**Kick-off: remote observation robot with drone**

Civil-protection teams have to look into damaged buildings, spill sites and flooded streets before anyone walks in. We will build them a remotely driven ground robot with a camera head, which also carries a small observation drone to its launch point. We expect to sell 20 a year. The teams maintain their equipment in their own garages, with hand tools and spares from ordinary dealers.

**Size and mass**
- With drone aboard: at most 2,900 mm long, 1,300 mm wide and 1,650 mm high, to fit the teams' trailers.
- At most 380 kg without payload.

**Driving**
- 50 kg payload on the deck, 2 kg of extra sensors on the head.
- At least 6 km/h on the level. Climb and hold on 25°, fully loaded.
- Turn on the spot. Cross a 500 mm wide ditch without dropping in. Ground clearance 130 mm.
- 51.2 V supply, to suit the teams' chargers; 7 kW of drive power; 3 hours' mixed use.

**Seeing**
- A level view over the parked drone. At least 300° of pan; tilt 25° down and 50° up.

**The drone (given)**
- 6 kg, 500 mm high, 1,170 mm wide over its propellers.
- It stands on two 12 mm skid tubes, 340 mm long and 414 mm apart.
- It is held while driving and freed by remote control. It may be put back by hand.

**Safety and handling**
- A bystander, or loss of the radio link, must be able to stop the robot and hold it.
- A dead robot must roll when towed. Tow point and nose each take 3 kN.
- Outdoor use in rain, dust and mud.

**Cost**
- Build cost at most 40,000 euros, without the drone.

---

**What the ground asks for**

I expect the machine to come out heavier than its budget, so I size the drive for 435 kg plus 52 kg of payload, which is 4.78 kN. On 25° with 260 mm wheels, each side needs 4,780 × sin 25° × 0.26 / 2 = 263 Nm before rolling resistance.

Turning on the spot is harder, because the wheels scrub sideways. Grip sets the ceiling: at a friction of 0.7 one side can't use more than 0.7 × 2,390 × 0.26 = 435 Nm. I estimate that a turn takes about 390 Nm of that, still to be tested. I aim for 400 Nm continuous and 600 Nm peak a side.

**Four axles, because of the ditch**

Three axles over the same 1,770 mm wheelbase would stand 885 mm apart. With the front one over the ditch, the centre of mass sits right above the middle axle, and any load placed forward tips the nose in. Four axles at 590 mm always leave three on firm ground over a 500 mm gap, with the mass well inside them.

The axles are rigid and level, and the 520 mm tyres are the only springs. Suspension arms on eight wheels would cost more than the speed justifies.

**One motor a side**

Eight wheel motors would remove the chains. But on rough ground two wheels may carry a whole side, so each motor would need about 205 Nm: 1,640 Nm installed instead of 820, with eight reducers, brakes and controllers. The cost aim rules that out.

Each side gets one 3.5 kW motor of 11 Nm, a 25:1 planetary gearbox and a 12:20 chain stage. That gives 11 × 25 × 20/12 × 0.9 = 410 Nm rated and 600 Nm peak. At 3,000 rpm the wheels turn at 72 rpm, or 7.1 km/h. The 8 Nm spring-applied brake holds 8 × 25 × 20/12 = 333 Nm.

The left running gear is the right one turned half round, so both sides share every piece. One drive unit lies ahead of the battery, the other behind it.

**Chains, axles and the lane they run in**

At peak the 16B drive chain pulls 600 / 0.081 = 7.4 kN, against 60 kN breaking load and the gearbox's 9 kN radial limit. Three 12B chains a side link the axles. If one had to pass the whole peak, it would pull 600 / 0.067 = 9 kN of its 29. A fully worn one shouldn't: the bridge that holds its tensioner may be near yield at half that pull. Before release the 8 mm bridge must be made thicker, or a wear limit worked out at which the chain is replaced.

The chains run in a 122 mm lane between an inner rail and the hull wall. Acetal shoes tension them from above, so no slot opens the hull. A jack screw moves each drive unit on slots to tension its own chain.

Each axle runs in a 6208 bearing at the wall and a flange unit on the rail. In the worst case one wheel carries half the robot, 2.39 kN, at 152.5 mm from the outer bearing, with a side force of 0.7 times that at the tyre. That makes 364 + 435 = 799 Nm at the bearing. The weakest section is the end of the keyseat, in the 35 mm step further in. About 610 Nm remain there, or some 170 MPa before the chain's pull. That is under the yield of S355, but the torque and the keyseat's notch come on top, and the axle turns under the load. Its fatigue strength isn't shown and must be worked out before release; if it falls short, the axle needs a stronger steel.

**A folded tub under a lift-off shell**

A welded tube frame with loose panels would need many sealed joints. I fold a tub from 2.5 mm steel instead, with 3 mm rails inside that carry the inner bearings and the drives. A 1.5 mm steel shell stands on its lips, on foam strips, with standoffs that set the squeeze.

At 20 a year no die pays for itself. Sheet pieces are laser-cut and folded, so bends stay straight and corners are welded or riveted. Axles, housings and spindle are turned. Hatches, deck panel and tray are aluminium, to save mass. Head covers, chain hoods and power box have shapes that would take many bends and welds in sheet, and are sintered from PA12.

The tow eye is 6 mm plate with 40 mm of metal beside its hole: 3,000 / 240 = 12.5 MPa. A channel behind the bow backs the bumper's four posts. If all 3 kN lands on one inner post, the channel sees about 220 MPa, close to its 235 MPa yield. The bumper's middle lies 20 mm above the posts, so a blow also twists the channel, which this leaves out. It needs thicker plate than 3 mm.

**Seeing over the drone**

A low head at the front would have the drone in the way whenever it looked back. I put the head on a mast behind the drone. The lowest lens edge is at 1,282 mm and the drone's top at 1,205 mm.

The pan servo gives 2.2 × 60/20 × 0.9 = 6 Nm. On a 25° slope, with the head looking fully up, 2 kg on its top asks 2 × 9.81 × 0.18 × sin 25° = 1.5 Nm; I estimate 2 Nm more for the head itself. The tilt servo is rated at 10 Nm; 2 kg with its centre at the middle of the head's top takes at most 2 × 9.81 × 0.208 = 4.1 Nm, and the head itself an estimated 5 Nm, still to be tested. Sensors screwed onto the top lie higher: with their centre 47 mm above it they take 2 × 9.81 × 0.255 = 5 Nm, which leaves nothing of the rating. The head needs a stronger tilt servo or a counterweight. Pins stop both axes, and the servos keep 2° off them.

Four M6 inserts in the head's top take the sensors. At an assumed jolt of 3 g they hold 2 × 9.81 × 3 = 59 N between them.

With the drone aboard, its front propellers partly hide the ground nearer than about 5 m ahead of the nose, or 7 m for the thermal camera. Someone lying there could be run over, so a driving camera looks out of the nose, 555 mm up. Over the bumper's edge it sees the ground from 0.6 m ahead of the bumper, and a body 250 mm high from 0.3 m.

**Holding the drone and letting it go**

The skids lie in four open-topped cradles, and a motorised hook swings over each skid. Each hook holds 400 N, against a drone weight of 59 N. At some pan angles the head reaches over the rear propellers, so the hooks open only while the head is parked facing forward.

The deck panel is 4 mm aluminium with three ribs. With 500 N in mid-span on one rib alone, the rib sees about 60 MPa.

Four folded steel eyes near the panel's corners take the payload's straps. I assume jolts of 3 g, still to be measured: 50 × 9.81 × 3 = 1,470 N, or 735 N an eye if two carry it all. A strap pulls on the strip above the eye's hole, 28 mm over the foot. Square to the plate that makes 735 × 28 = 20.6 Nm, or about 270 MPa against a yield of 235, and more at the foot's screws, so the eye would bend. Before release the eyes need 5 mm plate instead of 3, which brings this to about 100 MPa, and 140 at the screws.

**Power, cables and stopping**

A 51.2 V, 80 Ah pack lies between the rails. Both controllers at their 85 A rating draw 170 A, under the 200 A fuse. Thick power cables run along the left shoulder and signals along the right. The head's cables take up the panning in loose turns inside the mast.

With stop buttons on the tail alone, someone at the nose would have to walk round the robot, so tail and nose each have one on each side. These four and the radio watchdog act on a safety relay. It drops the main contactor and the brake supply, so the brakes shut. For towing, a key on the tail pulls both brakes off through Bowden cables, and its contacts keep the stop circuit open meanwhile.

**Bought parts**

Wheels, chains, sprockets, bearings, gearboxes, motors, battery, cameras and all electronics but the vehicle board are bought. That serves the cost aim and the teams' need for spares.

**Building and servicing it**

The welded tub comes first. Each axle is pushed in from outside through its sprocket, and its flange unit is screwed down last, where the axle puts it. Then come chains, drive units, battery and electronics tray. The shell is lowered over them, followed by rear hatch with head, deck panel and wheels.

The battery is charged in place. Changing it means taking out the deck panel and the tray first.

**Check against the brief**

- Length 2,563 mm, width 1,170 mm over the propellers, height under 1,480 mm at any tilt: met.
- Mass: missed. Adding up the pieces gives about 435 kg against 380. Motors, chains and sprockets strong enough to turn on the spot are part of the excess. Before release the buyer must tell us whether the teams' trailers and ramps can take 435 kg. If not, 55 kg must come out of hull and running gear, whose strength then has to be worked out again.
- Payload, 50 kg and 2 kg: met for strength at rest; jolts are to be tested, and so is the tilt servo with the sensors on top, once it is stronger or the head balanced. The axles' fatigue strength is to be worked out. The inserts in the head's top are sized for an assumed 3 g. The deck's lashing eyes would bend at that, and need 5 mm plate before release.
- Speed: met, 7.1 km/h.
- 25° slope: met, 263 Nm plus rolling resistance against 410 rated; the brakes hold 333.
- Turning on the spot: to be tested on dry asphalt.
- Ditch: met, by the 590 mm axle pitch.
- Clearance: 150 mm under the drain nuts on unloaded tyres; met if these sink less than 20 mm under full load, to be measured.
- Supply and drive power: met, 51.2 V and 2 × 3.5 kW.
- Three hours: to be tested. The pack's 4.1 kWh allows 1.37 kW on average.
- View: met, level over the drone, 344° of pan, 30° down and 60° up. The driving camera shows the ground that the drone hides ahead of the nose, except the last 0.6 m before the bumper. To close that gap, the camera must move further forward before release.
- Drone held and freed remotely: met. The cradles are too narrow to land in, so it is put back by hand.
- Stopping and rolling when towed: met by the circuit and the release, to be proved on the first robot. Nose and tail both have a stop button on each side.
- Tow point and nose, 3 kN: met at the tow eye. Not shown for a blow on one bumper post, until the bow's channel is thicker and worked out with the twist.
- Rain, dust and mud: to be tested.
- Garage service: met with hand tools, except for the axle and head bearings, which need a press, and the middle axles' sprockets, which are welded to their hubs. The camera arms and their turntable are drilled together and must be replaced as a set. We must stock all these as exchange units that hand tools can swap, and before release the buyer must tell us whether the teams will take them from us instead of a dealer.
- Cost: not costed; all pieces must be priced against the 40,000 euros before release. Two motors instead of eight, shared sides, bought running gear and die-free sheet work serve it.

design.py (build123d, millimetres) builds the pieces and their assembly, and ends with product, the parts list, where each made piece names the folder of its shop programs. Part 1 of 6:

FILE: design.py
"""An eight-wheeled, skid-steered ground robot with a camera head and a drone on its deck."""

from collections import namedtuple
from itertools import permutations
from math import acos, asin, atan2, ceil, copysign, cos, degrees, dist, pi, radians, sin, sqrt, tan

from build123d import *


LEFT, RIGHT, FORE, AFT, DOWN, UP = (-1, 0, 0), (1, 0, 0), (0, -1, 0), (0, 1, 0), (0, 0, -1), (0, 0, 1)
STANDING, HANGING = (Align.CENTER, Align.CENTER, Align.MIN), (Align.CENTER, Align.CENTER, Align.MAX)
SEAM_GAP, BEND_RELIEF, LEAD_IN = 0.2, 1, 0.5
STEEL, SHEET, AXLE_STEEL, C45 = "mild steel S235", "steel DC01", "structural steel S355", "steel C45"
ALLOY, SOFT_ALLOY, EPDM, NBR, ACETAL = "aluminium 6061-T6", "aluminium 5052-H32", "rubber EPDM", "rubber NBR", "acetal (POM)"

# Standard parts
CLEARANCE = {3: 3.4, 4: 4.5, 5: 5.5, 6: 6.6, 8: 9, 10: 11, 12: 13.5}
PITCH = {3: 0.5, 4: 0.7, 5: 0.8, 6: 1, 8: 1.25, 10: 1.5, 12: 1.75}
CAP_HEAD = {3: (5.5, 2.5), 4: (7, 3), 5: (8.5, 4), 6: (10, 5), 8: (13, 6), 12: (18, 10)}  # ISO 4762: head, key
BUTTON_HEAD = {4: (7.6, 2.5), 5: (9.5, 3), 6: (10.5, 4)}  # ISO 7380: head, key
HEXAGON = {8: (13, 5.3, 6.8), 10: (16, 6.4, 8.4)}  # across flats, head, nut
NYLON_COLLAR = {8: (12.2, 10.4, 9.2)}  # ISO 7040: foot, top, height of the whole nut
CLINCH = {4: (5.4, 7.9, 2), 6: (8.7, 11, 4)}  # shank, body, height
STANDOFF = {3: 4.2, 4: 7.1, 5: 7.1, 6: 8.7}  # shank of a press-in standoff
WELD_NUT = {8: (10.5, 14, 6.5), 12: (14.8, 19, 10)}  # DIN 929: pilot, across flats, height
RIVET_PLAY, TAPPER_PILOT = 0.2, 2.3
DOWEL_D, DOWEL_L, DOWEL_HOLE_L = 6, 20, 12  # ISO 2338
CORD, CORD_GROOVE = 2, 2.6  # O-rings
BEARING_6005, BEARING_6208 = (25, 47, 12), (40, 80, 18)
SHAFT_CLIP = {25: (23.9, 1.2, 31), 40: (37.5, 1.75, 47)}  # DIN 471: groove, thickness, outside
BORE_CLIP = {47: (49.5, 1.75, 41), 80: (83.5, 2.5, 71)}  # DIN 472: groove, thickness, inside
CLIP_PLAY, SEAT_GRIP, SLIDE_PLAY, GROMMET_GRIP = 0.1, 0.01, 0.03, 0.4
FOAM_T, FACE_FOAM, FACE_GAP = 6, 3.5, 2.5  # foam is squeezed by a third

# Shell
DECK_Z, SHELL_HALF, SHELL_T, SHELL_R = 700, 400, 1.5, 2
EDGE, SKIRT_H, CREASE_Y = 11, 152, 955
NOSE_L, NOSE_SLOPE, NOSE_HALF, NOSE_H, FACET_L = 270, 20, 305, 210, 192  # the tail is alike
NOSE_Y, SKIRT_X = CREASE_Y + NOSE_L, SHELL_HALF - SHELL_T
LAMP_X, LAMP_Z, LAMP_D, LAMP_BARREL, LAMP_L = 214, 533, 74, 56, 55
NOSE_CAMERA_Z, CAMERA_NOTCH = 555, 36
NOSE_SCREW_X, NOSE_SCREW_Z = (-288, -92, 92, 288), 583
SEAM_RIVET_X, SEAM_RIVET_DOWN, FACET_RIVET_PITCH, FACET_RIVET_IN = 294, (14, 155, 270), 40, 11
SEAM_STRIP_W, SEAM_STRIP_LAP, SEAM_STRIP_END, NOSE_CLEAT_L, NOSE_CLEAT_W = 25, 6, 7, 56, 18
END_GAP, END_FOAM, CORNER_FOAM, END_GASKET_W, CORNER_GASKET_IN = 5.5, 8, 10, 18, 4
RETURN_W, SKIRT_GASKET_W, SKIRT_GASKET_L, SKIRT_SCREWS_A_SIDE, SKIRT_PITCH, SKIRT_SCREW_X, SHELL_SLOT = 24, 20, 2276, 12, 200, 386, 8
HEM_DOWN = SKIRT_H - SHELL_T
PANEL_HALF, PANEL_L, PANEL_Y, PANEL_GAP = 275, 762, -19, 1
PANEL_T, LEDGE_W, PANEL_SCREW_IN, PANEL_SCREW_PITCH, PANEL_END_PITCH = 4, 26, 13, 240, 131
PANEL_RIBS, PANEL_RIB_W, PANEL_RIB_H, PANEL_RIB_L, PANEL_RIB_T = 3, 40, 27, 490, 3
LASH_X, LASH_Y, LASH_W, LASH_L, LASH_H, LASH_T, LASH_HOLE, LASH_HOLE_Z, LASH_PITCH, LASH_SCREW_IN = 210, 326, 50, 20, 34, 3, 16, 20, 30, 11
BUMPER_HALF, BUMPER_H, BUMPER_D, BUMPER_CLIP, BUMPER_Z, BUMPER_Y = 310, 90, 30, 16, 475, -1275
BUMPER_VENT_X, BUMPER_VENT_Z, VENT_D = 95, 32, 4
POST_D, POST_X, POST_Z, BOW_BEAM_W, BOW_BEAM_H, BOW_BEAM_T = 24, (-250, -110, 110, 250), 455, 56, 35, 3

# Hatches
HATCH_Y = (-CREASE_Y, 375)
HATCH_HALF, HATCH_L, HATCH_H, HATCH_RIM, HATCH_LIP, HATCH_T = 305, 490, 90, 4, 13, 2
HATCH_RUN = HATCH_H - HATCH_LIP
COAMING_Y, COAMING_H, COAMING_PLAY, OPENING_IN = 36, 28, 2, 14
REAR_PLAY, HATCH_NUT_L = 2.8, 4  # the rear hatch meets its coaming only at four standoffs
HATCH_SCREW_PITCH, HATCH_SCREW_Z = 300, 15
INSET_HALF, INSET_L, INSET_FRAME, INSET_KNEE, INSET_TOE, INSET_TOE_HALF = 201, 315, 20, 31, 84, 156
CORNER_RIVET_X, CORNER_RIVET_DOWN = 290, (16, 86)
HINGE_X, HINGE_L, HINGE_D, HINGE_Y, HINGE_Z, HINGE_T = 252, 60, 11, -7, 5, 2.5
HINGE_REACH, HINGE_RIVET_X, HINGE_RIVET_Y, HATCH_OPENS = 27, 20, 19, 100
LATCH_Z, LATCH_D, LATCH_FLATS, LATCH_L, CAM_R, CAM_W, CAM_T, CAM_RAMP = 45, 19, 16, 14, 39, 18, 4, 4
KEEPER_D, KEEPER_DROP, KEEPER_L, KEEPER_PLAY, KEEPER_FOOT, KEEPER_FOOT_T = 8, 25, 15, 0.1, 16, 3
HANDLE_X, HANDLE_Y, HANDLE_H, GRIP_L, GRIP_W, GRIP_H, GRIP_T, GRIP_R, HANDLE_SLOPE = 252, 289, 48, 272, 25, 15, 1.5, 2, 45
FOOT_SIZE, FOOT_T, FOOT_SPAN, FOOT_RIVET = 70, 3, 322, 52

# Tub
TUB_HALF, TUB_T, TUB_R, FLOOR_Z, FLOOR_HALF_L = 300, 2.5, 3, 160, 890
TUB_Y, TUB_OUT, TUB_FLOOR = NOSE_Y - SHELL_T - END_GAP, TUB_HALF + TUB_T, FLOOR_Z + TUB_T
BOW_Z, BOW_TOP, STERN_Z, STERN_TOP, LAMP_NOTCH, LAMP_NUT = 400, 594, 300, 522, 70, 66
KNEE_Z, LIP_X, LIP_Z = 495, 372, DECK_Z - SKIRT_H - FACE_GAP
RAIL_X, RAIL_T, RAIL_TOP, RAIL_FLANGE, RAIL_HALF_L, RAIL_BOLT_X = 175, 3, 375, 30, 950, 159
RAIL_WINDOW, RAIL_WINDOW_H, RAIL_WINDOW_PITCH, RAIL_WINDOW_Z = 125, 130, 150, 275
CROSS_TUBE, CROSS_TUBE_T, CROSS_TUBE_Y, CROSS_TUBE_VENT = 40, 2, 585, 6
BRACE_Y, BRACE_Z, BRACE_W, BRACE_H, BRACE_T, BRACE_TAB, BRACE_SCREW_PITCH = 262, 480, 54, 24, 2, 34, 24
LANE_X, LANE_Z, LANE_BORE, LANE_Y, LUG_HOLE, LUG_W = 335, 605, 42, (-800, -580, -340, 340, 580, 800), 50, 70
EYE_T, EYE_W, EYE_HOLE, EYE_Z, EYE_LAP, EYE_OUT = 6, 70, 30, 380, 100, 35
DRAIN_Y, LIMBER_D = 790, 20
DRAIN_D, DRAIN_PITCH, DRAIN_PLUG_L, DRAIN_KEY, DRAIN_KEY_L = 12, 1.5, 8, 6, 4  # DIN 906

# Wheels
AXLE_PITCH, AXLES_A_SIDE, WHEEL_R, WHEEL_X, TYRE_W = 590, 4, 260, 478, 150
AXLE_Y = [AXLE_PITCH * (k - (AXLES_A_SIDE - 1) / 2) for k in range(AXLES_A_SIDE)]
LUGS, LUG_H, CARCASS_W, TYRE_WALL = 14, 23, 140, 9
LUG_ROWS = [(-7, -2, 0, 22), (24, 8, 1, 20), (52, 14, 5, 21)]  # across, degrees behind the tip, drop, width
LUG_END, LUG_END_DROP, LUG_END_ROOT, LUG_FLARE = 17.5, 10, 198, 7
RIM_SEAT, RIM_FLANGE, RIM_WELL, RIM_W, RIM_T, DISC_T, DISC_HOLE = 253, 285, 216, 102, 2.5, 4, 60  # 4.00 x 10 rim
STUDS, STUD_CIRCLE, STUD_SEAT, STUD_L, HUB_X, HUB_D, HUB_T, HUB_SCALLOP = 5, 114.3, 13, 36, 470, 148, 10, 30  # 5 x 114.3
HUB_PILOT, HUB_PILOT_L = DISC_HOLE - 0.2, 2

# Axles and chains
AXLE_D, AXLE_END, AXLE_COLLAR, COLLAR_L, HUB_SEAT, AXLE_TIP = 35, 131, 50, 25, 36, 8
KEY_W, KEY_H, KEY_SUNK, KEY_RISE, AXLE_KEY_L, AXLE_KEY_X = 10, 8, 5, 3.3, 100, 234  # DIN 6885
DOUBLER_REACH, DOUBLER_R, DOUBLER_T, DOUBLER_LEAD_IN, WALL_HOLE = 60, 14, 8, 1, 93
HOUSING_PILOT, HOUSING_PILOT_L, HOUSING_FLANGE, HOUSING_FLANGE_T, HOUSING_D, HOUSING_L = 90, 10, 136, 12, 98, 52
HOUSING_SHOULDER, AXLE_SEAL, WEAR_RING_L, WEAR_RING_GRIP, PILOT_PLAY, HOUSING_RING, HOUSING_GROOVE_IN = 14, (55, 85, 10), 20, 0.05, 0.06, 87, 7.5
BEARING_X = TUB_OUT + HOUSING_SHOULDER
UNIT_SIZE, UNIT_BOLTS, UNIT_T, UNIT_H, UNIT_L = 117, 92, 16, 34, 44  # UCF207
Chain = namedtuple("Chain", "pitch roller inside height plate tooth")
AXLE_CHAIN, DRIVE_CHAIN = Chain(19.05, 12.07, 11.68, 16.1, 1.8, 11.1), Chain(25.4, 15.88, 17.02, 21, 3.5, 16.2)  # ISO 606 12B and 16B
AXLE_TEETH, DRIVEN_TEETH, DRIVE_TEETH, DRIVE_TOOTH_TURN, SEAT_PLAY = 22, 20, 12, 25, 0.2
DRIVE_CHAIN_X, MID_CHAIN_X, END_CHAIN_X, SHOULDER_X = 215, 248, 276, 286
CHAIN_Y, CHAIN_X = (-AXLE_PITCH, 0, AXLE_PITCH), (END_CHAIN_X, MID_CHAIN_X, END_CHAIN_X)
SPROCKET_L, SPROCKET_HUB, PINION_HUB, SET_SCREW_AT = 50, 60, 64, 14
LONG_HUB_L, DRIVEN_SEAT, PLATE_SEAT, LONG_HUB_COLLAR, PLATE_PLAY = 90, 54, 58, 64, 0.1
LONG_HUB_X = SHOULDER_X - LONG_HUB_L
BRIDGE_W, BRIDGE_T, SHOE_SCREW_PITCH, SHOE_SCREW_L = 44, 8, 26, 100  # the screws take up more than a link of chain
SHOE_L, SHOE_H, SHOE_T, SHOE_R, SHOE_HOLE, SHOE_SEAT = 90, 40, 20, 150, 8.2, 0.4
SHOE_ROOF, SHOE_WINDOW_L, SHOE_WINDOW_H, SHOE_POCKET = 4, 60, 9.5, 4
SHOE_HOLE_L = SHOE_ROOF + SHOE_WINDOW_H + SHOE_POCKET
GUARD_T, GUARD_EDGE, GUARD_X, GUARD_L, GUARD_TAB, GUARD_SCREW_Y = 1.5, 16, 295, 930, 30, (180, 615, 880)
CHAIN_HOOD_X, CHAIN_HOOD_W, CHAIN_HOOD_R, CHAIN_HOOD_REACH, CHAIN_HOOD_T, CHAIN_HOOD_EAR, CHAIN_HOOD_SCREW_Y = 186, 71, 75, 205, 3, 16, (-150, 30)

# Drive units
DRIVEN_AXLE, DRIVE_AFT, DRIVE_RISE, DRIVE_X, GEARBOX_RATIO = 2, 152, 200, 170, 25
DRIVE_Y, DRIVE_Z = AXLE_Y[DRIVEN_AXLE] + DRIVE_AFT, WHEEL_R + DRIVE_RISE
GEARBOX_SIZE, GEARBOX_L, GEARBOX_PILOT, GEARBOX_PILOT_L, GEARBOX_BOLTS = 115, 143, 110, 10, 130
GEARBOX_SHAFT, GEARBOX_SHOULDER, GEARBOX_SHAFT_L, GEARBOX_KEY_L, GEARBOX_CARRIER_L = 32, 12, 80, 63, 60
MOTOR_SIZE, MOTOR_D, MOTOR_L, MOTOR_FLANGE_T, MOTOR_BOLTS, MOTOR_SHAFT, MOTOR_SHAFT_L = 130, 126, 220, 12, 145, 22, 50
ROTOR_D, BRAKE_D, BRAKE_L, RELEASE_LEVER_D, RELEASE_LEVER_L, ENCODER_D, ENCODER_L, TAIL_SHAFT = 70, 104, 45, 8, 30, 58, 28, 14
CRADLE_HALF, CRADLE_T, CRADLE_HIGH, CRADLE_LOW, CRADLE_BOLT_Y, CRADLE_SLOT, DRIVE_PLATE_T = 104, 3, 140, 26, 77, 24, 6
JACK_W, JACK_H, JACK_T, JACK_GAP, JACK_L = 26, 40, 12, 20, 50
MOTOR_FAN_X, MOTOR_FAN_SIZE, MOTOR_FAN_T, MOTOR_FAN_BOLTS = -80, 120, 38, 105

# Electrics
BATTERY_W, BATTERY_L, BATTERY_H, BATTERY_MAT, PAN_T, PAN_H, PAN_PLAY = 276, 430, 270, 3, 2, 40, 2
BATTERY_Z = TUB_FLOOR + PAN_T + BATTERY_MAT
STRAP_Y, STRAP_W, STRAP_T, STRAP_PAD, BATTERY_TERMINAL_Z, BATTERY_TERMINAL_Y = 130, 30, 3, 3, 410, (70, -70, -28)
SPREADER_Y, SPREADER_T, SPREADER_L, SPREADER_BOLTS, CONTROLLER = 735, 5, 200, 170, (170, 120, 52)
TRAY_HALF, TRAY_HALF_L, TRAY_T, TRAY_EDGE, MOUNT_X, MOUNT_D, MOUNT_H = 240, 295, 2, 14, 222, 25, 20
TRAY_Z = BRACE_Z + MOUNT_H + TRAY_T
SIGNAL, SUPPLY, COAX = (12, 1), (16, 1), (11.1, 0.91)  # thread and pitch of the sockets: M12, M16 and TNC
SOCKET_H, SOCKET_PITCH, PLUG_WALL, PLUG_L, EAR_L, EAR_T = 8, 20, 1.5, 18, 14, 3
POWER_PITCH, POWER_FLANGE, POWER_FLANGE_T, POWER_NOSE, POWER_NOSE_L, POWER_PLUG_D, POWER_PLUG_L, POWER_BOOT_AT, POWER_BOOT_L = 28, 22, 3, 20, 12, 24, 34, 24, 24
MAIN_CABLE, PHASE_CABLE, PHASE_PITCH = 12, 9, 16  # 35 and 16 mm2
CONVERTER, SAFETY_RELAY, RADIO, COMPUTER, NAVIGATOR = (120, 80, 38), (88, 60, 40), (100, 70, 30), (140, 110, 40), (50, 46, 22)
BOX_X, BOX_W, BOX_L, BOX_H, BOX_T, BOX_POST, TERMINAL_Z, COIL_Z, SMALL_CABLE_Z, CABLE_HOLE = -144, 160, 250, 86, 4, 12, 26, 50, 76, 8
POWER_PART_X, POWER_PART_W, POWER_PART_H, SMALL_PART_H, TERMINAL_D, TERMINAL_L = -20, 50, 58, 28, 14, 10
FUSE_Y, CONTACTOR_Y, BAR_Y = 3 * POWER_PITCH, POWER_PITCH / 2, -2.5 * POWER_PITCH
BOARD_W, BOARD_L, BOARD_T, BOARD_HOLES, BOARD_LIFT, BOARD_HOLE, BOARD_CORNER = 90, 170, 1.6, (78, 158), 10, 3.2, 3
BOARD_PLUG_X, BOARD_PLUG_Y, BOARD_INLET_Y = 36, (15, 31, 47, 63), (-54, -22, 52, 67)
SERVICE_W, SERVICE_H, SERVICE_T, SERVICE_Z, SERVICE_LAP = 560, 160, 3, 400, 24
FAN_X, FAN_SIZE, FAN_T, FAN_BOLTS, HOOD_W, HOOD_H, HOOD_D, HOOD_T, HOOD_EAR, FILTER_T = 185, 80, 25, 71.5, 92, 96, 34, 1.5, 18, 8
ISOLATOR_X, CHARGE_X, STOP_X, TAIL_GEAR_DOWN, AERIAL_X, RELEASE_X, WHIP_GLAND_X = -70, 70, 220, 190, 70, 145, 315
RELEASE_LEAD_OUT, RELEASE_LEAD_IN, RELEASE_LEAD_DROP = 7, 3.5, 40
SPLICE_IN, SPLICE_DROP = 4.5, 34  # a second cable at the same plug
BARREL_D, BARREL_L, PANEL_HOLE, GLAND_D, ISOLATOR_BODY = 22, 36, 22.3, 16, 56
WHIP_X, WHIP_Y, WHIP_BASE, WHIP_H = 353, 770, 64, 620

# Camera head
HEAD_X, HEAD_Y, LID_Z, TILT_Z, DRUM_D = -60, 740, 1115, 1250, 200
MAST_D, MAST_T, MAST_FOOT, MAST_FOOT_T, MAST_BOLTS, MAST_HOLE, DRUM_Z, DRUM_T, DRUM_SEAT_T, DRUM_FLOOR_T = 70, 4, 150, 12, 116, 50, 938, 4, 3, 8
BEAM_W, BEAM_H, BEAM_T, BEAM_HALF, RIVET_ROOM = 170, 45, 3, HATCH_HALF - HATCH_T - SEAM_GAP, 12
FEED_CIRCLE, FEED_FLANGE, FEED_FLANGE_T, FEED_L, MAST_DRAIN, MAST_DRAIN_Z, SLACK_R, SLACK_PITCH, SLACK_TURNS, SLACK_Z = 30, 19, 3, 12, 5, 4, 19, 50, 2, 845
PAN_RANGE, TILT_RANGE, PAN_STOP_R, TILT_STOP_R, TILT_STOP_OUT = (-174, 174), (-32, 62), 57, 44, 5
LID_T, LID_RIM, LID_HUB, LID_L, LID_SCREWS, PAN_SEAL, PAN_SPACER_L, PAN_BEARING_DOWN = 19, 4, 64, 60, 6, (32, 52, 7), 20, 13
LID_SCREW_DOWN, LID_RING, LID_GROOVE_DOWN = 9, 191, 16.6
SPINDLE_FLANGE, SPINDLE_FLANGE_T, SPINDLE_GAP, SPINDLE_BORE, SPINDLE_PILOT, SPINDLE_PROUD, SPINDLE_BOLTS = 72, 10, 3, 15, 30, 4, 54
MODULE, PAN_TEETH, PAN_PINION_TEETH, BACKLASH, GEAR_W, GEAR_L, GEAR_HUB, PAN_PINION_L, PAN_PINION_HUB = 1.5, 60, 20, 0.1, 12, 23, 35, 24, 22
PAN_CENTRES = MODULE * (PAN_TEETH + PAN_PINION_TEETH) / 2
PAN_SERVO_D, PAN_SERVO_L, PAN_SERVO_SHAFT, PAN_SERVO_PILOT, PAN_SERVO_BOLTS, PAN_PLATE_T = 42, 74, 10, 22, 32, 4
PILLAR_L, PILLAR_SPOTS, LID_THREAD_L = 75, [(-38, 6), (38, 6), (0, 26.5)], 9
PAN_KEY_W, PAN_KEY_L, PAN_KEY_RISE, TILT_KEY_W, TILT_KEY_RISE, PINION_SCREW_AT = 5, 16, 2.3, 4, 1.8, 5  # DIN 6885
TABLE_T, ARM_IN, ARM_OUT, ARM_T, ARM_DEPTH, ARM_R, ARM_BOLT_Y = 10, 56, 134, 15, 130, (65, 93), 42
TABLE_Z = LID_Z + SPINDLE_GAP + SPINDLE_FLANGE_T
ARM_H = TILT_Z - TABLE_Z - TABLE_T
COVER_T, COVER_GROOVES, GROOVE_PITCH, GROOVE_L, GROOVE_W, CAN_D, CAN_L, CAN_FLUTES = 4, 6, 32, 34, 3, 74, 128, 18
COVER_SCREW_SPOTS, ARM_LIP, ARM_CABLE_Z, ARM_CABLE_HOLE, ARM_THREAD_L, ARM_DOWEL_Y, TABLE_COUNTERSINK = [(-48, -70), (48, -70), (0, 52)], 2, -78, 24, 14, 20, 13.5
SPINDLE_WAYS, ARM_WAYS = [(0, -3, 7), (0, 4, 4)], [(0, 0, 7), (6, -6, 4)]  # x, y and diameter of each cable
TRUNNION_FLANGE, TRUNNION_T, TRUNNION_BOLTS, TRUNNION_PILOT, TRUNNION_L = 58, 5, 44, 20, 25
TILT_SERVO_D, TILT_SERVO_L, TILT_SERVO_SHAFT, TILT_FLANGE, TILT_BOLTS, TILT_PILOT, TILT_RING_T = 52, 150, 12, 80, 66, 40, 9
POD_W, POD_H, POD_L, POD_T, POD_R, POD_BELOW, BEZEL_T, BEZEL_PLUG = 100, 140, 200, 5, 8, 32, 10, 16
POD_TOP, THERMAL_Z, THERMAL_D, POD_RIBS, POD_RIB_PITCH = POD_H - POD_BELOW, 64, 64, 4, 13
SIGHT_W, SIGHT_H, SIGHT_L, SIGHT_T, SIGHT_R, NOTCH_W, NOTCH_H, SIGHT_FACE_T = 276, 100, 180, 4, 9, 104, 41, 3
SENSOR_PITCH_X, SENSOR_PITCH_Y, SENSOR_BOSS_D, SENSOR_BOSS_H = 120, 100, 14, 16
OPTICS = {"zoom": (-95, 46, 62), "wide": (-3, 70, 40), "range": (89, 70, 30)}  # across, height, lens
OPTIC_NECK, OPTIC_NECK_L, OPTIC_WAYS = 30, 110, {"zoom": [30], "wide": [0, 180, 270], "range": [0, 180], "thermal": [270]}  # the ways that the sockets face
TENON_W, TENON_L, CLAMP_W, CLAMP_L, CLAMP_FOOT, CLAMP_BOSS, CLAMP_Z, CLAMP_BOLT_X, LOOP_Z = 60, 100, 92, 30, 14, 34, 21, 34, 70

# Drone
DRONE_Y, SKID_X, SKID_Z, SKID_D, SKID_L, LEG_D, LEG_TOP_X = -5, 207, 716, 12, 340, 20, 120
DRONE_ARMS, DRONE_R, DRONE_ARM_D, DRONE_ARM_Z, DRONE_PLATE_R, DRONE_PLATE_T = 8, 460, 24, 366, 142, 3
CANOPY_D, CANOPY_H, DRONE_MOTOR_D, DRONE_MOTOR_H, DRONE_MOUNT_H, PROPELLER_D = 182, 38, 46, 28, 10, 320
PROPELLER_TURN = (80, 15, 45, 0, 0, 110, 105, 100)
GPS_D, GPS_Y, GPS_Z, PACK_Z, PACK_H, PACK_W, PACK_L = 58, 100, 482, 212, 52, 232, 150
SKID_CRADLE_Y, SKID_CRADLE_W, SKID_CRADLE_L, SKID_CRADLE_BOLTS = 164, 44, 24, 30
LOCK_X, LOCK_Y, LOCK_W, LOCK_H, LOCK_NECK, HOOK_L, HOOK_W, HOOK_T, HOOK_SHAFT, HOOK_SHAFT_L, HOOK_PLAY, HOOK_OPENS = 181, 45, 44, 50, 8, 36, 16, 6, 10, 30, 0.1, 90
RADIO_CONTROL_X, RADIO_CONTROL_Y = -8, 245


def facing(point, way, x=None):
    """A place at point whose z axis looks along way."""
    return Plane(origin=point, z_dir=way, x_dir=x).location


def on(frames, places):
    return [frame * place for frame in frames for place in places]


def within(frame, places):
    return on([frame.inverse()], places)


def lifted(places, height):
    return on(places, [Pos(0, 0, height)])


def behind(places, depth):
    """The same places on the far side of a wall."""
    return on(places, [Pos(0, 0, -depth) * Rot(180, 0, 0)])


def circle_of(count, d, start=0, z=0):
    return [Rot(0, 0, start + 360 * k / count) * Pos(d / 2, 0, z) for k in range(count)]


def grid_of(across, along, z=0):
    return [Pos(i * across / 2, j * along / 2, z) for j in ((-1, 1) if along else (0,)) for i in ((-1, 1) if across else (0,))]


def row_of(count, pitch):
    return [pitch * (k - (count - 1) / 2) for k in range(count)]


def polar(r, angle):
    return r * cos(angle), r * sin(angle)


def pitch_radius(chain, teeth):
    return chain.pitch / 2 / sin(pi / teeth)


def sag_of(chain, span):
    """How far a run of whole links hangs over this span."""
    return sqrt(3 / 8 * span * (ceil(span / chain.pitch) * chain.pitch - span))


FLIP, QUARTER = Rot(180, 0, 0), Rot(0, 0, 90)
SIDES = [Location(), Rot(0, 0, 180)]  # the left running gear is the right one turned half round

# Places on the hull
TUB, DECK = Pos(0, 0, FLOOR_Z), Pos(0, 0, DECK_Z)
NOSE, TAIL = on(SIDES, [Pos(0, -CREASE_Y, DECK_Z)])
TAIL_SLOPE = TAIL * Rot(NOSE_SLOPE, 0, 0) * Pos(0, -TAIL_GEAR_DOWN, SHELL_T * (1 - cos(radians(NOSE_SLOPE)))) * Rot(0, 0, 180)
SKIRTS = on(SIDES, [facing((SKIRT_SCREW_X, 0, DECK_Z - SKIRT_H), DOWN, AFT)])
SKIRT_SCREWS = on(SKIRTS, [Pos(y, 0, FACE_GAP + TUB_T) for y in row_of(SKIRT_SCREWS_A_SIDE, SKIRT_PITCH)])
SKIRT_NUTS = lifted(SKIRT_SCREWS, -TUB_T - FACE_GAP - SHELL_T)
END_SCREWS = [facing((x, -NOSE_Y, NOSE_SCREW_Z), FORE) for x in NOSE_SCREW_X]
END_NUTS = lifted(END_SCREWS, -SHELL_T - END_GAP - TUB_T)
BOW, STERN = on(SIDES, [facing((0, SHELL_T + END_FOAM - NOSE_Y, DECK_Z - NOSE_H), FORE, RIGHT)])
FACET_RUN = Vector(SKIRT_X - NOSE_HALF, NOSE_L - SHELL_T - FACET_L)
FACETS = [facing((s * NOSE_HALF, SHELL_T - NOSE_L, -NOSE_H), (s * FACET_RUN.Y, -FACET_RUN.X, 0), (s * FACET_RUN.X, FACET_RUN.Y, 0)) for s in (1, -1)]
CORNER_GASKETS = on([NOSE, TAIL], [FACETS[0] * Pos(0, 0, -CORNER_FOAM / 2), FACETS[1] * Pos(0, 0, -CORNER_FOAM / 2) * FLIP])
NOSE_UNDERSIDE = Pos(0, 0, -SHELL_T) * Rot(NOSE_SLOPE, 0, 0)
SEAM_STRIPS = [NOSE * NOSE_UNDERSIDE * Pos(s * SEAM_RIVET_X, 0) * Rot(0, 90 - 90 * s, 0) * Pos(0, 0, -s * SHELL_T / 2) for s in (1, -1)]
SEAM_RIVETS = [NOSE * NOSE_UNDERSIDE * Pos(s * SEAM_RIVET_X, -down, SHELL_T) for s in (1, -1) for down in SEAM_RIVET_DOWN]
FACET_BROW = Vector(FACET_RUN.X, FACET_RUN.Y / cos(radians(NOSE_SLOPE))) * (1 - EDGE / FACET_RUN.X)
FACET_BEND = degrees(acos(sin(radians(NOSE_SLOPE)) * FACET_RUN.X / FACET_RUN.length))
NOSE_CLEATS = [NOSE * NOSE_UNDERSIDE * facing((s * (NOSE_HALF + FACET_BROW.X / 2), FACET_BROW.Y / 2 - (NOSE_L - SHELL_T) / cos(radians(NOSE_SLOPE)), 0), UP, (FACET_BROW.X, s * FACET_BROW.Y, 0))
               for s in (1, -1)]
FACET_RIVET_SPOTS = [leg * Pos(x, 0, SHELL_T) for leg in (Pos(0, FACET_RIVET_IN), Rot(FACET_BEND, 0, 0) * Pos(0, -FACET_RIVET_IN)) for x in row_of(2, FACET_RIVET_PITCH)]
FACET_RIVETS = on(NOSE_CLEATS, FACET_RIVET_SPOTS)
LAMPS = [facing((s * LAMP_X, -NOSE_Y, LAMP_Z), FORE, RIGHT) for s in (1, -1)]
NOSE_CAMERA = facing((0, -NOSE_Y, NOSE_CAMERA_Z), FORE, RIGHT)
BUMPER = Pos(0, BUMPER_Y, BUMPER_Z)
POSTS = [facing((x, -TUB_Y, POST_Z), FORE) for x in POST_X]
POST_BOLTS = behind(POSTS, TUB_T + BOW_BEAM_T)
BOW_BEAM = Pos(0, TUB_T - TUB_Y, POST_Z)
LEDGE = Pos(0, PANEL_Y, DECK_Z - SHELL_T)
PANEL = LEDGE * Pos(0, 0, FACE_GAP + PANEL_T)
PANEL_RIB_PLACES = [PANEL * Pos(0, y, -PANEL_T) for y in row_of(PANEL_RIBS, PANEL_SCREW_PITCH)]
PANEL_SCREWS = on(on([PANEL], SIDES), [Pos(PANEL_HALF - PANEL_SCREW_IN, y) for y in row_of(4, PANEL_SCREW_PITCH)] + [Pos(x, PANEL_L / 2 - PANEL_SCREW_IN) for x in row_of(3, PANEL_END_PITCH)])
PANEL_NUTS = lifted(PANEL_SCREWS, -PANEL_T - FACE_GAP - TUB_T)
LASHING_EYES = on(on([PANEL], SIDES), [Pos(s * LASH_X, -LASH_Y) for s in (1, -1)])
LASH_SCREW_SPOTS = [Pos(x, LASH_SCREW_IN, LASH_T) for x in row_of(2, LASH_PITCH)]
LASH_SCREWS = on(LASHING_EYES, LASH_SCREW_SPOTS)
LASH_NUTS = behind(LASH_SCREWS, LASH_T + PANEL_T)
RAILS = on(SIDES, [Pos(RAIL_X, 0, WHEEL_R)])
CROSS_TUBES = on(SIDES, [Pos(0, CROSS_TUBE_Y, TUB_FLOOR + CROSS_TUBE / 2)])
BRACES = on(SIDES, [Pos(0, BRACE_Y, BRACE_Z)])
BRACE_SCREW_SPOTS = on(SIDES, [facing((TUB_OUT, y, 12 - BRACE_TAB), RIGHT) for y in row_of(2, BRACE_SCREW_PITCH)])
BRACE_SCREWS = on(BRACES, BRACE_SCREW_SPOTS)
BRACE_NUTS = behind(BRACE_SCREWS, TUB_T + BRACE_T)
CABLE_LUGS = on(SIDES, [facing((LANE_X, y, LANE_Z), FORE, RIGHT) for y in LANE_Y])
TOW_EYES = [facing((s * (TUB_OUT + EYE_T / 2), TUB_Y + EYE_OUT, EYE_Z), RIGHT, AFT) for s in (1, -1)]
DRAINS = on(SIDES, [Pos(0, DRAIN_Y, FLOOR_Z) * FLIP])  # the nuts are under the floor, so the tub runs dry
DRAIN_PLUGS = lifted(DRAINS, WELD_NUT[DRAIN_D][2])

# Places on the hatches
HATCHES = FRONT_HATCH, REAR_HATCH = [Pos(0, y, DECK_Z) for y in HATCH_Y]
HATCH_SLOPE = Pos(0, HATCH_RUN, HATCH_H) * Rot(45, 0, 0)
COAMING_MID = (COAMING_Y + HATCH_L - HATCH_T - COAMING_PLAY) / 2
FRONT_COAMINGS, REAR_COAMINGS = [on([hatch * Pos(0, COAMING_MID)], SIDES) for hatch in HATCHES]
HATCH_SCREWS = [REAR_HATCH * facing((s * HATCH_HALF, COAMING_MID + y, HATCH_SCREW_Z), (s, 0, 0), AFT) for s in (1, -1) for y in row_of(2, HATCH_SCREW_PITCH)]
HATCH_NUTS = lifted(HATCH_SCREWS, -HATCH_T - REAR_PLAY - SHELL_T)
CORNER_SPOTS = [HATCH_SLOPE * Pos(s * CORNER_RIVET_X, -down) for s in (1, -1) for down in CORNER_RIVET_DOWN]
CLEATS = [REAR_HATCH * HATCH_SLOPE * Pos(0, -sum(CORNER_RIVET_DOWN) / 2, -HATCH_T) * side * Pos(CORNER_RIVET_X, 0) for side in SIDES]
INSET_RIVETS = [FRONT_HATCH * HATCH_SLOPE * Pos(x, 8 - INSET_TOE, HATCH_T) for x in row_of(5, 66)]
FRAME_X = INSET_HALF - INSET_FRAME / 2
FRAME_RIVETS = on([FRONT_HATCH], [
    *(HATCH_SLOPE * Pos(s * x, -down, 2 * HATCH_T) for s in (1, -1) for x, down in ((FRAME_X, 16), (180, 40), (163, 60))),
    *(Pos(s * FRAME_X, HATCH_RUN + y, HATCH_H + 2 * HATCH_T) for s in (1, -1) for y in (INSET_L / 2, INSET_L - INSET_FRAME / 2)),
])
HINGES = [FRONT_HATCH * Pos(s * HINGE_X, 0) for s in (1, -1)]
HINGE_RIVETS = on(HINGES, [Pos(s * HINGE_RIVET_X, HINGE_RIVET_Y, HINGE_T) for s in (1, -1)])
LATCH = FRONT_HATCH * facing((0, HATCH_L, LATCH_Z), AFT, RIGHT)
KEEPER = FRONT_HATCH * facing((0, HATCH_L - HATCH_T - COAMING_PLAY - SHELL_T, LATCH_Z - KEEPER_DROP), FORE)
HANDLE_SPOTS = [Pos(s * HANDLE_X, HANDLE_Y, HATCH_H) for s in (1, -1)]
HANDLES = on(HATCHES, HANDLE_SPOTS)
GRIPS = lifted(HANDLES, HANDLE_H - GRIP_H / 2)
HANDLE_LEGS = on(on(GRIPS, SIDES), [Pos(0, GRIP_L / 2) * Rot(-HANDLE_SLOPE, 0, 0)])
FEET = on(on(HANDLES, SIDES), [Pos(0, FOOT_SPAN / 2)])
FOOT_RIVETS = on(FEET, grid_of(FOOT_RIVET, FOOT_RIVET, FOOT_T))

# Places in the running gear; along an axle, z is the distance from the middle of the robot
AXLES = on(SIDES, [facing((0, y, WHEEL_R), RIGHT, UP) for y in AXLE_Y])
TYRES = [facing((s * WHEEL_X, s * y, WHEEL_R), RIGHT, UP) for s in (1, -1) for y in AXLE_Y]
HOUSING_BOLT_SPOTS, STUD_SPOTS = circle_of(STUDS, STUD_CIRCLE, 180 / STUDS), circle_of(STUDS, STUD_CIRCLE)
HOUSING_SCREWS = on(lifted(AXLES, TUB_OUT + HOUSING_FLANGE_T), HOUSING_BOLT_SPOTS)
WHEEL_STUDS = on(lifted(AXLES, HUB_X - HUB_T), on(STUD_SPOTS, [FLIP]))
WHEEL_NUTS = on(lifted(AXLES, HUB_X + DISC_T), STUD_SPOTS)
UNITS = on(lifted(AXLES, RAIL_X), [FLIP])
UNIT_SCREWS = on(UNITS, grid_of(UNIT_BOLTS, UNIT_BOLTS, UNIT_T))
UNIT_NUTS = behind(UNIT_SCREWS, UNIT_T + RAIL_T)
KEY_ON_SHAFT = Rot(0, 90, 0)
INSERT_SCREW_SPOTS = [Rot(0, 0, turn) * Pos(AXLE_D / 2 - SLIDE_PLAY / 2 + 6, 0, UNIT_L - 5) * KEY_ON_SHAFT for turn in (-45, 45)]
INSERT_SCREWS = on(UNITS, INSERT_SCREW_SPOTS)
AXLE_KEYS = on(AXLES, [Pos(AXLE_D / 2 - KEY_SUNK, 0, AXLE_KEY_X) * KEY_ON_SHAFT])
END_AXLES, MIDDLE_AXLES, DRIVEN_AXLES = (0, 3, 4, 7), (1, 2, 5, 6), AXLES[DRIVEN_AXLE::AXLES_A_SIDE]
AXLE_SPROCKETS = lifted([AXLES[k] for k in END_AXLES], SHOULDER_X - SPROCKET_L)
SPROCKET_HUBS = lifted([AXLES[k] for k in MIDDLE_AXLES], LONG_HUB_X)
PLATE_WHEELS = on([AXLES[k] for k in MIDDLE_AXLES], [Pos(0, 0, END_CHAIN_X), Pos(0, 0, MID_CHAIN_X)])
COLLAR_SCREW_X = (MID_CHAIN_X + END_CHAIN_X) / 2
SPROCKET_SCREWS = [axle * Pos(AXLE_D / 2 - KEY_SUNK + KEY_H + 10, 0, COLLAR_SCREW_X if k in MIDDLE_AXLES else SHOULDER_X - SPROCKET_L + SET_SCREW_AT) * KEY_ON_SHAFT for k, axle in enumerate(AXLES)]
CHAINS = on(SIDES, [facing((x, y, WHEEL_R), RIGHT, UP) for x, y in zip(CHAIN_X, CHAIN_Y)])
BRIDGES = on(SIDES, [Pos(0, y, RAIL_TOP) for y in CHAIN_Y])
SHOES = on(CHAINS, [Pos(pitch_radius(AXLE_CHAIN, AXLE_TEETH) - sag_of(AXLE_CHAIN, AXLE_PITCH) + AXLE_CHAIN.height / 2, 0)])
SHOE_HOLE_SPOTS = [Pos(SHOE_H, y) * KEY_ON_SHAFT for y in row_of(2, SHOE_SCREW_PITCH)]
SHOE_WINDOW = Pos(SHOE_H - SHOE_ROOF - SHOE_WINDOW_H / 2, 0) * QUARTER
SHOE_SCREWS = lifted(on(SHOES, SHOE_HOLE_SPOTS), SHOE_SCREW_L - SHOE_HOLE_L - SHOE_SEAT)
SHOE_TIP_NUTS = behind(on(SHOES, SHOE_HOLE_SPOTS), SHOE_ROOF)
SHOE_NUTS = [Pos(screw.position.X, screw.position.Y, RAIL_TOP) for screw in SHOE_SCREWS]
BRIDGE_THREAD_SPOTS = [Pos(x, y) for x in (MID_CHAIN_X, END_CHAIN_X) for y in row_of(2, SHOE_SCREW_PITCH)]
CRADLES = on(SIDES, [Pos(0, DRIVE_Y, RAIL_TOP)])
CRADLE_BOLT_SPOTS = grid_of(2 * RAIL_BOLT_X, 2 * CRADLE_BOLT_Y, CRADLE_T)
CRADLE_WASHERS = on(CRADLES, CRADLE_BOLT_SPOTS)
CRADLE_NUTS = behind(CRADLE_WASHERS, CRADLE_T + RAIL_T)
JACK_SPOT = facing((RAIL_BOLT_X, CRADLE_HALF, JACK_H / 2), AFT, RIGHT)  # a screw on the hatch's side draws each cradle against its chain
JACK_WELD_NUTS = behind(on(CRADLES, [JACK_SPOT]), 0)
JACK_NUTS, JACK_BLOCKS, JACK_SCREWS = [lifted(on(CRADLES, [JACK_SPOT]), CRADLE_T + z) for z in (0, JACK_GAP, JACK_GAP + JACK_T)]
MOTOR_FAN_SPOT = facing((MOTOR_FAN_X, CRADLE_HALF + CRADLE_T, DRIVE_Z - RAIL_TOP), AFT, RIGHT)
MOTOR_FANS = on(CRADLES, [MOTOR_FAN_SPOT])
MOTOR_FAN_SCREWS = behind(on(MOTOR_FANS, circle_of(2, MOTOR_FAN_BOLTS * sqrt(2), 45)), CRADLE_T)
GEARBOXES = on(SIDES, [facing((DRIVE_X, DRIVE_Y, DRIVE_Z), RIGHT, UP)])
GEARBOX_SCREWS = on(GEARBOXES, circle_of(4, GEARBOX_BOLTS, 45, DRIVE_PLATE_T))
DRIVE_SPROCKETS = lifted(GEARBOXES, GEARBOX_SHOULDER)
GEARBOX_KEY = Pos(GEARBOX_SHAFT / 2 - KEY_SUNK, 0, GEARBOX_SHAFT_L - GEARBOX_KEY_L / 2 - 3) * KEY_ON_SHAFT
DRIVE_SPROCKET_SCREWS = on(DRIVE_SPROCKETS, [Pos(GEARBOX_SHAFT / 2 - KEY_SUNK + KEY_H + 8, 0, SET_SCREW_AT) * KEY_ON_SHAFT])
MOTORS = lifted(GEARBOXES, -GEARBOX_L)
MOTOR_SCREWS = behind(on(MOTORS, circle_of(4, MOTOR_BOLTS, 45)), MOTOR_FLANGE_T)
BRAKES, ENCODERS = lifted(MOTORS, -MOTOR_L), lifted(MOTORS, -MOTOR_L - BRAKE_L)
GUARDS = on(SIDES, [Pos(RAIL_BOLT_X, 0, RAIL_TOP)])
GUARD_SCREWS = on(GUARDS, [Pos(0, s * y, GUARD_T) for s in (1, -1) for y in GUARD_SCREW_Y])
CHAIN_HOODS = on(SIDES, [Pos(CHAIN_HOOD_X, DRIVE_Y, DRIVE_Z)])
CHAIN_HOOD_RISE = DRIVE_Z - RAIL_TOP - GUARD_T
CHAIN_HOOD_SCREW_SPOTS = [Pos(CHAIN_HOOD_W + CHAIN_HOOD_EAR / 2, y, CHAIN_HOOD_T - CHAIN_HOOD_RISE) for y in CHAIN_HOOD_SCREW_Y]
CHAIN_HOOD_SCREWS = on(CHAIN_HOODS, CHAIN_HOOD_SCREW_SPOTS)
CHAIN_HOOD_NUTS = behind(CHAIN_HOOD_SCREWS, CHAIN_HOOD_T + GUARD_T)
STRAPS = on(SIDES, [Pos(0, STRAP_Y, RAIL_TOP)])
STRAP_SCREWS = on(STRAPS, grid_of(2 * RAIL_BOLT_X, 0, STRAP_T))
SPREADERS = on(SIDES, [Pos(0, SPREADER_Y, RAIL_TOP)])
SPREADER_SCREW_SPOTS = grid_of(2 * RAIL_BOLT_X, SPREADER_BOLTS, SPREADER_T)
SPREADER_SCREWS = on(SPREADERS, SPREADER_SCREW_SPOTS)
RAIL_NUTS = behind(STRAP_SCREWS, STRAP_T + RAIL_T) + behind(SPREADER_SCREWS, SPREADER_T + RAIL_T) + behind(GUARD_SCREWS, GUARD_T + RAIL_T)


# Places of the electrics
def ear_spots(size):
    length, width, _ = size
    return grid_of(length + EAR_L, width - 24 if length > 100 else 0, EAR_T)


def socket_spots(size, count):
    return [Pos(x, 0, size[2]) for x in row_of(count, SOCKET_PITCH)]


BATTERY = Pos(0, 0, BATTERY_Z)
BATTERY_TERMINALS = [facing((-BATTERY_W / 2, y, BATTERY_TERMINAL_Z), LEFT) for y in BATTERY_TERMINAL_Y]
BATTERY_SOCKET = facing((BATTERY_W / 2, 0, BATTERY_TERMINAL_Z), RIGHT)
CONTROLLERS = [Pos(spreader.position) * Pos(0, 0, SPREADER_T) for spreader in SPREADERS]
CONTROLLER_TERMINALS = [Pos(-65, y, CONTROLLER[2]) for y in (-15, 15)]  # plus, minus
CONTROLLER_PHASES = [Pos(x - 15, 0, CONTROLLER[2]) for x in row_of(3, PHASE_PITCH)]
CONTROLLER_SOCKETS = [Pos(x, 0, CONTROLLER[2]) for x in (30, 60)]  # encoder, bus
CONTROLLER_SCREWS = on(CONTROLLERS, ear_spots(CONTROLLER))
CONTROLLER_NUTS = behind(CONTROLLER_SCREWS, EAR_T + SPREADER_T)
MOTOR_TERMINAL = Pos(MOTOR_D / 2 + 14, 0, -MOTOR_L + 45) * KEY_ON_SHAFT
MOTOR_PHASES = [MOTOR_TERMINAL * Pos(x, 0) for x in row_of(3, PHASE_PITCH)]
RELEASE_LEVER = Rot(0, 0, 22.5) * Pos(BRAKE_D / 2, 0, -BRAKE_L / 2) * KEY_ON_SHAFT
BRAKE_SOCKET, ENCODER_SOCKET = Pos(BRAKE_D / 2, 0, -BRAKE_L / 2) * KEY_ON_SHAFT, Pos(ENCODER_D / 2, 0, -ENCODER_L / 2) * KEY_ON_SHAFT
MOUNTS = on(BRACES, grid_of(2 * MOUNT_X, 0))
TRAY = Pos(0, 0, TRAY_Z)
TRAY_SCREWS = lifted(MOUNTS, MOUNT_H + TRAY_T)
CONVERTER_24, CONVERTER_12, RELAY_PLACE, RADIO_PLACE, COMPUTER_PLACE, NAVIGATOR_PLACE = [
    TRAY * Pos(x, y) for x, y in ((-110, -195), (-110, 195), (30, -225), (170, -170), (140, 190), (10, 135))]
CONVERTER_KINDS, RELAY_KINDS, RADIO_KINDS, COMPUTER_KINDS, NAVIGATOR_KINDS = [SIGNAL, SUPPLY], [SIGNAL] * 4, [SIGNAL, COAX, COAX], [SIGNAL] * 6, [COAX, SIGNAL]
MODULES = [(CONVERTER_24, CONVERTER, CONVERTER_KINDS), (CONVERTER_12, CONVERTER, CONVERTER_KINDS), (RELAY_PLACE, SAFETY_RELAY, RELAY_KINDS), (RADIO_PLACE, RADIO, RADIO_KINDS),
           (COMPUTER_PLACE, COMPUTER, COMPUTER_KINDS), (NAVIGATOR_PLACE, NAVIGATOR, NAVIGATOR_KINDS)]  # place, size, sockets
MODULE_SCREWS = [place * spot for place, size, _ in MODULES for spot in ear_spots(size)]
POWER_BOX = TRAY * Pos(BOX_X, 0)
POWER_PART_SCREW_SPOTS, WIDE_PART_SCREW_SPOTS = grid_of(POWER_PART_W + EAR_L, 0, EAR_T), on(SIDES, [Pos((POWER_PART_W + EAR_L) / 2, POWER_PITCH / 2, EAR_T)])
FUSE, CONTACTOR, MINUS_BAR = [POWER_BOX * Pos(POWER_PART_X, y, BOX_T) for y in (FUSE_Y, CONTACTOR_Y, BAR_Y)]
SMALL_FUSES, PRECHARGE = [POWER_BOX * Pos(50, y, BOX_T) * QUARTER for y in (-55, 55)]
POWER_SOCKETS = [POWER_BOX * facing((-BOX_W / 2, y, BOX_T + TERMINAL_Z), LEFT, UP) for y in row_of(8, POWER_PITCH)]
POWER_SOCKET_L = BOX_W / 2 + POWER_PART_X - POWER_PART_W / 2 - TERMINAL_L
POWER_PLUGS = [socket * Rot(0, 0, 180 * (k in (1, 6))) for k, socket in enumerate(POWER_SOCKETS)]  # those of the battery point down
POWER_SOCKET_NUTS = behind(POWER_SOCKETS, BOX_T)
POWER_SCREWS = on([FUSE, SMALL_FUSES, PRECHARGE], POWER_PART_SCREW_SPOTS) + on([CONTACTOR, MINUS_BAR], WIDE_PART_SCREW_SPOTS)
TRAY_NUTS = behind(MODULE_SCREWS, EAR_T + TRAY_T) + behind(POWER_SCREWS, EAR_T + BOX_T + TRAY_T)
BOX_POST_SPOTS = grid_of(BOX_W - BOX_POST, BOX_L - BOX_POST, BOX_H)
BOX_LID_SCREWS = lifted(on([POWER_BOX], BOX_POST_SPOTS), HATCH_T)
BOARD = TRAY * Pos(110, 0, BOARD_LIFT)
BOARD_HOLE_SPOTS = grid_of(*BOARD_HOLES, BOARD_T) + grid_of(BOARD_HOLES[0], 0, BOARD_T)
BOARD_SCREWS = on([BOARD], BOARD_HOLE_SPOTS)
STANDOFFS = lifted(BOARD_SCREWS, -BOARD_T - BOARD_LIFT - TRAY_T)
BOARD_OUTLETS = ("lamps", "front brake", "front drive", "battery", "rear drive", "rear brake", "fans", "head")
BOARD_INLETS = ("safety", "supply", "computer", "locks")
BOARD_PLUGS = {**{name: (BOARD_PLUG_X, y) for name, y in zip(BOARD_OUTLETS, sorted(s * y for s in (1, -1) for y in BOARD_PLUG_Y))},
               **{name: (-BOARD_PLUG_X, y) for name, y in zip(BOARD_INLETS, BOARD_INLET_Y)}}
SERVICE = facing((0, TUB_Y + FACE_GAP + SERVICE_T, SERVICE_Z), AFT, LEFT)
SERVICE_SCREW_SPOTS = [Pos(x, y) for x in row_of(4, (SERVICE_W - SERVICE_LAP) / 3) for y in row_of(2, SERVICE_H - SERVICE_LAP)]
SERVICE_SCREWS = on([SERVICE], SERVICE_SCREW_SPOTS)
SERVICE_NUTS = lifted(SERVICE_SCREWS, -SERVICE_T - FACE_GAP - TUB_T)
HOODS = [SERVICE * Pos(-s * FAN_X, 0) for s in (1, -1)]
FAN_SEATS = behind(HOODS, SERVICE_T)
FANS = [FAN_SEATS[0], FAN_SEATS[1] * Pos(0, 0, FAN_T) * FLIP]  # one blows in, the other out
FAN_SCREW_SPOTS, HOOD_SCREW_SPOTS = circle_of(2, FAN_BOLTS * sqrt(2), 45), grid_of(HOOD_W + HOOD_EAR + 4, HOOD_H / 2, HOOD_T)
FAN_SCREWS, HOOD_SCREWS = on(HOODS, FAN_SCREW_SPOTS), on(HOODS, HOOD_SCREW_SPOTS)
HOOD_NUTS = behind(HOOD_SCREWS, HOOD_T + SERVICE_T)
ISOLATOR, REAR_CAMERA, CHARGE_SOCKET = [SERVICE * Pos(-x, 0) for x in (ISOLATOR_X, 0, CHARGE_X)]
STOP_BUTTONS = [TAIL_SLOPE * Pos(s * STOP_X, 0) for s in (1, -1)]
NOSE_STOPS = on(SIDES[1:], STOP_BUTTONS)  # left, right
NOSE_GEAR = NOSE_STOPS + [NOSE_CAMERA]
AERIALS = [TAIL_SLOPE * Pos(s * AERIAL_X, 0) for s in (1, -1)]
RELEASE = TAIL_SLOPE * Pos(RELEASE_X, 0)
WHIP, WHIP_GLAND = Pos(WHIP_X, WHIP_Y, DECK_Z), TAIL_SLOPE * Pos(WHIP_GLAND_X, -TAIL_GEAR_DOWN / 2)
MODULE_SOCKETS = [on([place], socket_spots(size, len(kinds))) for place, size, kinds in MODULES]

BARREL_SOCKETS, BARREL_KINDS = behind([REAR_CAMERA, CHARGE_SOCKET, *STOP_BUTTONS, *AERIALS], BARREL_L), [SIGNAL, SUPPLY, SIGNAL, SIGNAL, COAX, COAX]
BRAKE_SOCKETS, ENCODER_SOCKETS, DRIVE_SOCKETS = on(BRAKES, [BRAKE_SOCKET]), on(ENCODERS, [ENCODER_SOCKET]), on(CONTROLLERS, CONTROLLER_SOCKETS)
LAMP_SOCKETS, NOSE_SOCKETS, TRAY_SOCKETS = behind(LAMPS, LAMP_L), behind(NOSE_GEAR, BARREL_L), sum(MODULE_SOCKETS, [])

# Places in the head
MAST = Pos(HEAD_X, HEAD_Y, DECK_Z + HATCH_H)
MAST_BOLT_SPOTS = circle_of(4, MAST_BOLTS, 45)
MAST_SCREWS = behind(on([MAST], MAST_BOLT_SPOTS), HATCH_T + BEAM_T)
MAST_DRAIN_SPOT = facing((0, MAST_FOOT / 2, MAST_DRAIN_Z), AFT)
FEEDS = on([MAST], circle_of(3, FEED_CIRCLE, 135))
FEED_SOCKET_SPOTS = [Pos(0, 0, FEED_FLANGE_T), Pos(0, 0, -FEED_L) * FLIP]
FEED_SOCKETS, FEED_NUTS = on(FEEDS, FEED_SOCKET_SPOTS), behind(FEEDS, HATCH_T + BEAM_T)
BEAM = Pos(0, HEAD_Y, DECK_Z + HATCH_H - HATCH_T)
DRUM, LID, TABLE, TILT = [Pos(HEAD_X, HEAD_Y, z) for z in (DRUM_Z, LID_Z, TABLE_Z, TILT_Z)]
DRUM_SCREWS = on([LID], on(circle_of(LID_SCREWS, DRUM_D, 0, -LID_SCREW_DOWN), [KEY_ON_SHAFT]))
PAN_BEARINGS = [LID * Pos(0, 0, -PAN_BEARING_DOWN - BEARING_6005[2] - k * (PAN_SPACER_L + BEARING_6005[2])) for k in (0, 1)]
PAN_GEAR = PAN_BEARINGS[1] * Pos(0, 0, -GEAR_L)
PAN_KEY = PAN_GEAR * Pos(BEARING_6005[0] / 2 - 3, 0, GEAR_L / 2) * KEY_ON_SHAFT
PAN_SERVO = LID * Pos(0, PAN_CENTRES, -LID_T - PILLAR_L - PAN_PLATE_T)
PAN_PINION = PAN_GEAR * Pos(0, PAN_CENTRES, GEAR_W + 1 - PAN_PINION_L) * Rot(0, 0, 180 / PAN_PINION_TEETH)
PILLARS = [PAN_SERVO * Pos(x, y, PAN_PLATE_T + PILLAR_L) * FLIP for x, y in PILLAR_SPOTS]
PILLAR_SCREWS = lifted(PILLARS, PILLAR_L + PAN_PLATE_T)
PAN_SERVO_SCREWS = on([PAN_SERVO], circle_of(4, PAN_SERVO_BOLTS, 45, PAN_PLATE_T))
PAN_SERVO_SOCKET = Pos(PAN_SERVO_D / 2, 0, 22 - PAN_SERVO_L) * KEY_ON_SHAFT
PAN_STOPS = [LID * Pos(0, PAN_STOP_R, -DOWEL_L / 2), TABLE * Pos(0, -PAN_STOP_R, TABLE_T - DOWEL_L)]
TABLE_SCREWS = on([TABLE], circle_of(4, SPINDLE_BOLTS, 45, TABLE_T))
ARM_SCREWS = on([TABLE], on(grid_of(2 * ARM_IN + ARM_T, 2 * ARM_BOLT_Y), [FLIP]))
ARM_DOWELS = on([TABLE], grid_of(2 * ARM_IN + ARM_T, 2 * ARM_DOWEL_Y))
TILT_ENDS = [TILT * facing((0, 0, 0), LEFT, FORE), TILT * facing((0, 0, 0), RIGHT, AFT)]
TILT_STOP_SPOTS = [Rot(0, 0, end + s * degrees(2 * asin(DOWEL_D / 2 / TILT_STOP_R))) * Pos(0, TILT_STOP_R) for s, end in zip((-1, 1), TILT_RANGE)]
TILT_STOPS = [TILT_ENDS[0] * Pos(0, TILT_STOP_R, POD_W / 2 + TILT_STOP_OUT - DOWEL_L), *on(lifted(TILT_ENDS[:1], ARM_IN - TILT_STOP_OUT), TILT_STOP_SPOTS)]
ARMS, COVERS, TRUNNIONS = lifted(TILT_ENDS, ARM_IN), lifted(TILT_ENDS, ARM_IN + ARM_T), lifted(TILT_ENDS, POD_W / 2)
COVER_SCREWS = on(COVERS, [Pos(x, y, COVER_T) for x, y in COVER_SCREW_SPOTS])
TRUNNION_SCREWS = on(TRUNNIONS, circle_of(4, TRUNNION_BOLTS, 45, TRUNNION_T))
TILT_BEARINGS = lifted(ARMS, ARM_LIP)
TILT_SERVO = COVERS[1] * Pos(0, 0, TILT_RING_T)
TILT_SERVO_SCREWS = on([TILT_SERVO], circle_of(4, TILT_BOLTS, 45, 6))
TILT_SERVO_SOCKET = Rot(0, 0, 270) * Pos(TILT_SERVO_D / 2, 0, 26) * KEY_ON_SHAFT
SERVO_SOCKETS = [PAN_SERVO * PAN_SERVO_SOCKET, TILT_SERVO * TILT_SERVO_SOCKET]
POD = TILT * facing((0, 0, 0), FORE, RIGHT)
POD_ENDS = [TILT * facing((0, -POD_L / 2, 0), FORE, RIGHT), TILT * facing((0, POD_L / 2, 0), AFT, LEFT)]
POD_SCREW_SPOTS = [facing((s * POD_W / 2, y, -BEZEL_PLUG / 2), (s, 0, 0)) for s in (1, -1) for y in (-POD_BELOW + 20, POD_TOP - 20)]
